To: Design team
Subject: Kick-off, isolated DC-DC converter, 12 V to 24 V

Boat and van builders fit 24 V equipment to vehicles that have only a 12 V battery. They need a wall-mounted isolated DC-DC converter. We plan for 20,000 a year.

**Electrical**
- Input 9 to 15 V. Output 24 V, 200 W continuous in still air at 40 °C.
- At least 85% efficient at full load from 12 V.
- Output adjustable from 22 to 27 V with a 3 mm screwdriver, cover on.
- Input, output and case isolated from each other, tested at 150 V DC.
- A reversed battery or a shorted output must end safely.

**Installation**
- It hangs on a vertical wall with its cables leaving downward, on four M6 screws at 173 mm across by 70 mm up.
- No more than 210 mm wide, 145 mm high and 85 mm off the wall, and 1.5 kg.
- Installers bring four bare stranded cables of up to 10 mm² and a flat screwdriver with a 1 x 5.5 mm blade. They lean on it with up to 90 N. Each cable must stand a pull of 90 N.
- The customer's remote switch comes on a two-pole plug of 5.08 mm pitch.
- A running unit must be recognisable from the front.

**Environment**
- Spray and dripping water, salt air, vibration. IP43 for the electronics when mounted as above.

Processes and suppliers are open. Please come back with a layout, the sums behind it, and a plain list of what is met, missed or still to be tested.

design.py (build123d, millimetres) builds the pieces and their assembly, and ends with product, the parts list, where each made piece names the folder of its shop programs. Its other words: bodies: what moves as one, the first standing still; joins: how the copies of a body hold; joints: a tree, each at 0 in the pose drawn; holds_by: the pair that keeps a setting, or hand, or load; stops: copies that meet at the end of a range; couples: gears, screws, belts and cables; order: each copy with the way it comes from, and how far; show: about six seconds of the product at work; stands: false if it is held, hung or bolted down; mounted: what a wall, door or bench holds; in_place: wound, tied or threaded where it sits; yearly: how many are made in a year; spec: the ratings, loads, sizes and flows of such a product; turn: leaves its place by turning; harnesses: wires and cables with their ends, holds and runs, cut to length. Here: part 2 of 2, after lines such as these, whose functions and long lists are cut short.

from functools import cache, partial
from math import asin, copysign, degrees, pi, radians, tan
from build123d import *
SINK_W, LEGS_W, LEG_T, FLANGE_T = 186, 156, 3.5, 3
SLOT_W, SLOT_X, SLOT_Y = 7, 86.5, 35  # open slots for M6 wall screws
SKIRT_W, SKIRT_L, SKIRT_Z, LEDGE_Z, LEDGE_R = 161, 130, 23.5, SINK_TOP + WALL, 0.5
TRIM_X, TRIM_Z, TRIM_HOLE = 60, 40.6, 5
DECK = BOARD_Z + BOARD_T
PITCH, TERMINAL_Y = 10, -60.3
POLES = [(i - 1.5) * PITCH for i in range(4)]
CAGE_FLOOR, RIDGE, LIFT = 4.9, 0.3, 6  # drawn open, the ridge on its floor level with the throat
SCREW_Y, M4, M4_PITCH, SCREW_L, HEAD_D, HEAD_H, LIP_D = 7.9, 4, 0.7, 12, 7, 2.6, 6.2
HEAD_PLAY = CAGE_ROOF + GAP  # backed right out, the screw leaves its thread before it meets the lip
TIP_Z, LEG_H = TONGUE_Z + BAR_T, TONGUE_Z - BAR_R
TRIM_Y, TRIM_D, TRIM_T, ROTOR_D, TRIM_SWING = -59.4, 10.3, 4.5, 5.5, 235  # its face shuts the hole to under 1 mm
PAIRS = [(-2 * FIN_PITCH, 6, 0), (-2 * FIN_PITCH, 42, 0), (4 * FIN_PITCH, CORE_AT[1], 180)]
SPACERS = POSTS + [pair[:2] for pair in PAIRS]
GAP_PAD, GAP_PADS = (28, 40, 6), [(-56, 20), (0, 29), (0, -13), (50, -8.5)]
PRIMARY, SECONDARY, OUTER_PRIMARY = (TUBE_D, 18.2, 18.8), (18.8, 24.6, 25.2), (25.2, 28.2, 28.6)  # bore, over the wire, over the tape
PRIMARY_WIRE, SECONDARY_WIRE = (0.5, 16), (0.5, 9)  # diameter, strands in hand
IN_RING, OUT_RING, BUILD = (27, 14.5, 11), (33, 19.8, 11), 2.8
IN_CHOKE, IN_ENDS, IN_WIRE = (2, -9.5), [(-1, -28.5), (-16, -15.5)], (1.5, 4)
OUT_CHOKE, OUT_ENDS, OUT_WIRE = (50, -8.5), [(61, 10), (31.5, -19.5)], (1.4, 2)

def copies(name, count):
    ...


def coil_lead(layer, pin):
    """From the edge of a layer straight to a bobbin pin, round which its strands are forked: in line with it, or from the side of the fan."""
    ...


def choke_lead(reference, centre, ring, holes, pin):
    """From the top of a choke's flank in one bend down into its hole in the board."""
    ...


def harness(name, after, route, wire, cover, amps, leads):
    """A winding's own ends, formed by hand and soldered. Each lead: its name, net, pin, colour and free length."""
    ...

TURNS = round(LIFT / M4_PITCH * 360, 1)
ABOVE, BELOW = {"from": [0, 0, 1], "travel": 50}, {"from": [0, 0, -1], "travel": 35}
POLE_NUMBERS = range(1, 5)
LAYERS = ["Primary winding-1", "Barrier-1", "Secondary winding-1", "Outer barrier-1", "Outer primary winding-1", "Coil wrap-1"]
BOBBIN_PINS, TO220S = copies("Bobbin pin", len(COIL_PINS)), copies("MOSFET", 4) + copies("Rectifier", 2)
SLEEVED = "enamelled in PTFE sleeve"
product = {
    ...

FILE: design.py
    "joints": [
        {"name": "trim", "type": "hinge", "on": "frame", "moves": "rotor", "at": [TRIM_X, TRIM_Y, TRIM_Z], "axis": [0, 1, 0],
         "range": [-TRIM_SWING / 2, TRIM_SWING / 2], "holds_by": ["Trimmer rotor-1", "Trimmer-1"]},  # clockwise from 19 to 31 V
        *[{"name": f"clamp {n}", "type": "slide", "on": "frame", "moves": f"cage {n}", "at": [x, TERMINAL_Y + SCREW_Y, DECK + TIP_Z], "axis": [0, 0, 1],
           "range": [0, LIFT]} for n, x in zip(POLE_NUMBERS, POLES)],
        # Each screw draws its cage up with its tip on the bar; backed right out, it rises out of its thread and is captive under the body's lip
        *[{"name": f"tighten {n}", "type": "turn-slide", "on": "frame", "moves": f"screw {n}", "at": [x, TERMINAL_Y + SCREW_Y, DECK + TIP_Z], "axis": [0, 0, -1],
           "range": {"turn": [0, TURNS], "slide": [-HEAD_PLAY, 0]}, "holds_by": [f"Terminal screw-{n}", f"Clamp cage-{n}"]} for n, x in zip(POLE_NUMBERS, POLES)],
    ],
    "couples": [{"follows": f"clamp {n}", "drive": f"tighten {n}.turn", "ratio": M4_PITCH / 360, "between": [f"Clamp cage-{n}", f"Terminal screw-{n}"]} for n in POLE_NUMBERS],
    "stops": [{"joint": f"clamp {n}", "at": at, "between": [f"Clamp cage-{n}", f"Current bar-{n}"]} for n in POLE_NUMBERS for at in (0, LIFT)],
    # The only wires are the windings' own ends; the installer brings the battery, load and remote cables. Amps are rms at 240 W, 8 V in and 20 V out.
    # All halves are wound the same way, so A's finish and B's start are the centre tap.
    "harnesses": [
        harness("Primary", "Primary winding-1", partial(coil_lead, PRIMARY), PRIMARY_WIRE, SLEEVED, 15, [
            ("A start", "DA", 2, "white", 9.2), ("A finish", "VBUS", 4, "red", 6), ("B start", "VBUS", 5, "red", 6), ("B finish", "DB", 7, "blue", 9.2)]),
        harness("Secondary", "Secondary winding-1", partial(coil_lead, SECONDARY), SECONDARY_WIRE, SLEEVED, 7.5, [
            ("A start", "SA", 9, "white", 7.9), ("A finish", "OGND", 10, "black", 5.6), ("B start", "OGND", 11, "black", 5.6), ("B finish", "SB", 12, "blue", 7.9)]),
        harness("Outer primary", "Outer primary winding-1", partial(coil_lead, OUTER_PRIMARY), PRIMARY_WIRE, SLEEVED, 15, [
            ("A start", "DA", 1, "white", 8.9), ("A finish", "VBUS", 3, "red", 5.6), ("B start", "VBUS", 6, "red", 5.6), ("B finish", "DB", 8, "blue", 8.9)]),
        harness("Input choke", "@Input choke", partial(choke_lead, "L1", IN_CHOKE, IN_RING, IN_ENDS), IN_WIRE, "enamelled", 34, [
            ("start", "VF", 1, "brown", 12.4), ("finish", "VBUS", 2, "brown", 12.4)]),
        harness("Output choke", "@Output choke", partial(choke_lead, "L2", OUT_CHOKE, OUT_RING, OUT_ENDS), OUT_WIRE, "enamelled", 12, [
            ("start", "RECT", 1, "brown", 12.3), ("finish", "VOUT", 2, "brown", 12.3)]),
    ],
    "order": [
        *[{"group": f"pole {n}", "steps": [
            {"put": [f"Current bar-{n}"]},
            {"put": [f"Clamp cage-{n}"], "from": [0, -1, 0], "travel": 12},
            {"put": [f"Terminal screw-{n}"], **ABOVE}]} for n in POLE_NUMBERS],
        *[{"group": f"block {n}", "steps": [
            {"put": [f"Terminal body-{n}"]},
            {"put": [f"@pole {2 * n - 1}"], **BELOW},
            {"put": [f"@pole {2 * n}"], **BELOW}]} for n in (1, 2)],
        {"group": "transformer", "steps": [
            {"put": ["Bobbin-1"]},
            {"put": BOBBIN_PINS, **BELOW},
            *[{"put": [c], "in_place": "wound"} for c in LAYERS],
            {"put": ["Core half-1"], "from": [-1, 0, 0], "travel": 20},
            {"put": ["Core half-2"], "from": [1, 0, 0], "travel": 20}]},
        *[{"group": f"{end} choke", "steps": [
            {"put": [f"{end} choke core-1"]},
            {"put": [f"{end} choke winding-1"], "in_place": "wound"}]} for end in ("Input", "Output")],
        {"group": "board", "steps": [
            {"put": ["Board-1"]},
            {"put": copies("Spacer", len(SPACERS)), **BELOW},
            {"put": ["Remote header-1", *copies("Header pin", 2)], **ABOVE},
            {"put": ["Trimmer-1", "Trimmer rotor-1"], **ABOVE},
            {"put": ["Output fuse-1"], **ABOVE},
            *[{"put": [group], **ABOVE} for group in ("@block 1", "@block 2", "@transformer", "@Input choke", "@Output choke")],
            {"put": copies("Block screw", 2), **BELOW},
            {"put": TO220S, **BELOW}]},  # held flat in a fixture and soldered from above, after the wave
        {"group": "cover", "steps": [{"put": ["Cover-1"]}, {"put": ["Light pipe-1"], **ABOVE}]},
        {"put": ["Heat sink-1"]},
        *[{"put": step, **ABOVE} for step in (
            copies("Thermal pad", len(PAIRS)) + copies("Gap pad", len(GAP_PADS)) + ["Edge strip-1", "Board rest-1"], ["@board"],
            copies("Washer", len(SPACERS)), copies("Board screw", len(SPACERS)), ["Shroud-1"])],
        {"put": ["@cover"], "from": [0, 0, 1], "travel": 65},
        {"put": ["Cover screw-1", "Cover screw-2"], "from": [-1, 0, 0], "travel": 25},
        {"put": ["Cover screw-3", "Cover screw-4"], "from": [1, 0, 0], "travel": 25},
        {"put": ["Sticker-1"], **ABOVE},
    ],
    "show": [
        {"move": {"tighten 1.turn": TURNS, "tighten 2.turn": TURNS}, "seconds": 1.5},
        {"move": {"tighten 3.turn": TURNS, "tighten 4.turn": TURNS}, "seconds": 1.5},
        {"light": True, "seconds": 1},
        {"move": {"trim": 100}, "seconds": 1},
        {"move": {"trim": -60}, "seconds": 1},
    ],
    "mounted": ["Heat sink-1"],
    "stands": False,
    "spec": {
        "volts": 12, "amps": 23, "watts": 240, "watts_lost": 34, "ka": 1, "cooling": "AN",
        "ip": 43,
        "loads": [{"joint": "tighten 1.turn", "newton_metres": 1.2},
                  {"on": "Terminal screw-1", "newtons": 100, "way": [0, 0, -1]},  # the screwdriver's push
                  {"on": "Clamp cage-1", "newtons": 100, "way": [0, -1, 0]}],  # the pull that a 13 mm2 cable is tested with
        "size": [SINK_W, SKIRT_L, 73], "grams": 1300,
        "mates": [["Core half-1", "ETD core 39"], ["Bobbin-1", "ETD bobbin 39"], ["Heat sink-1", f"holes {2 * SLOT_Y}"]],  # open slots at 173 x 70
    },
}
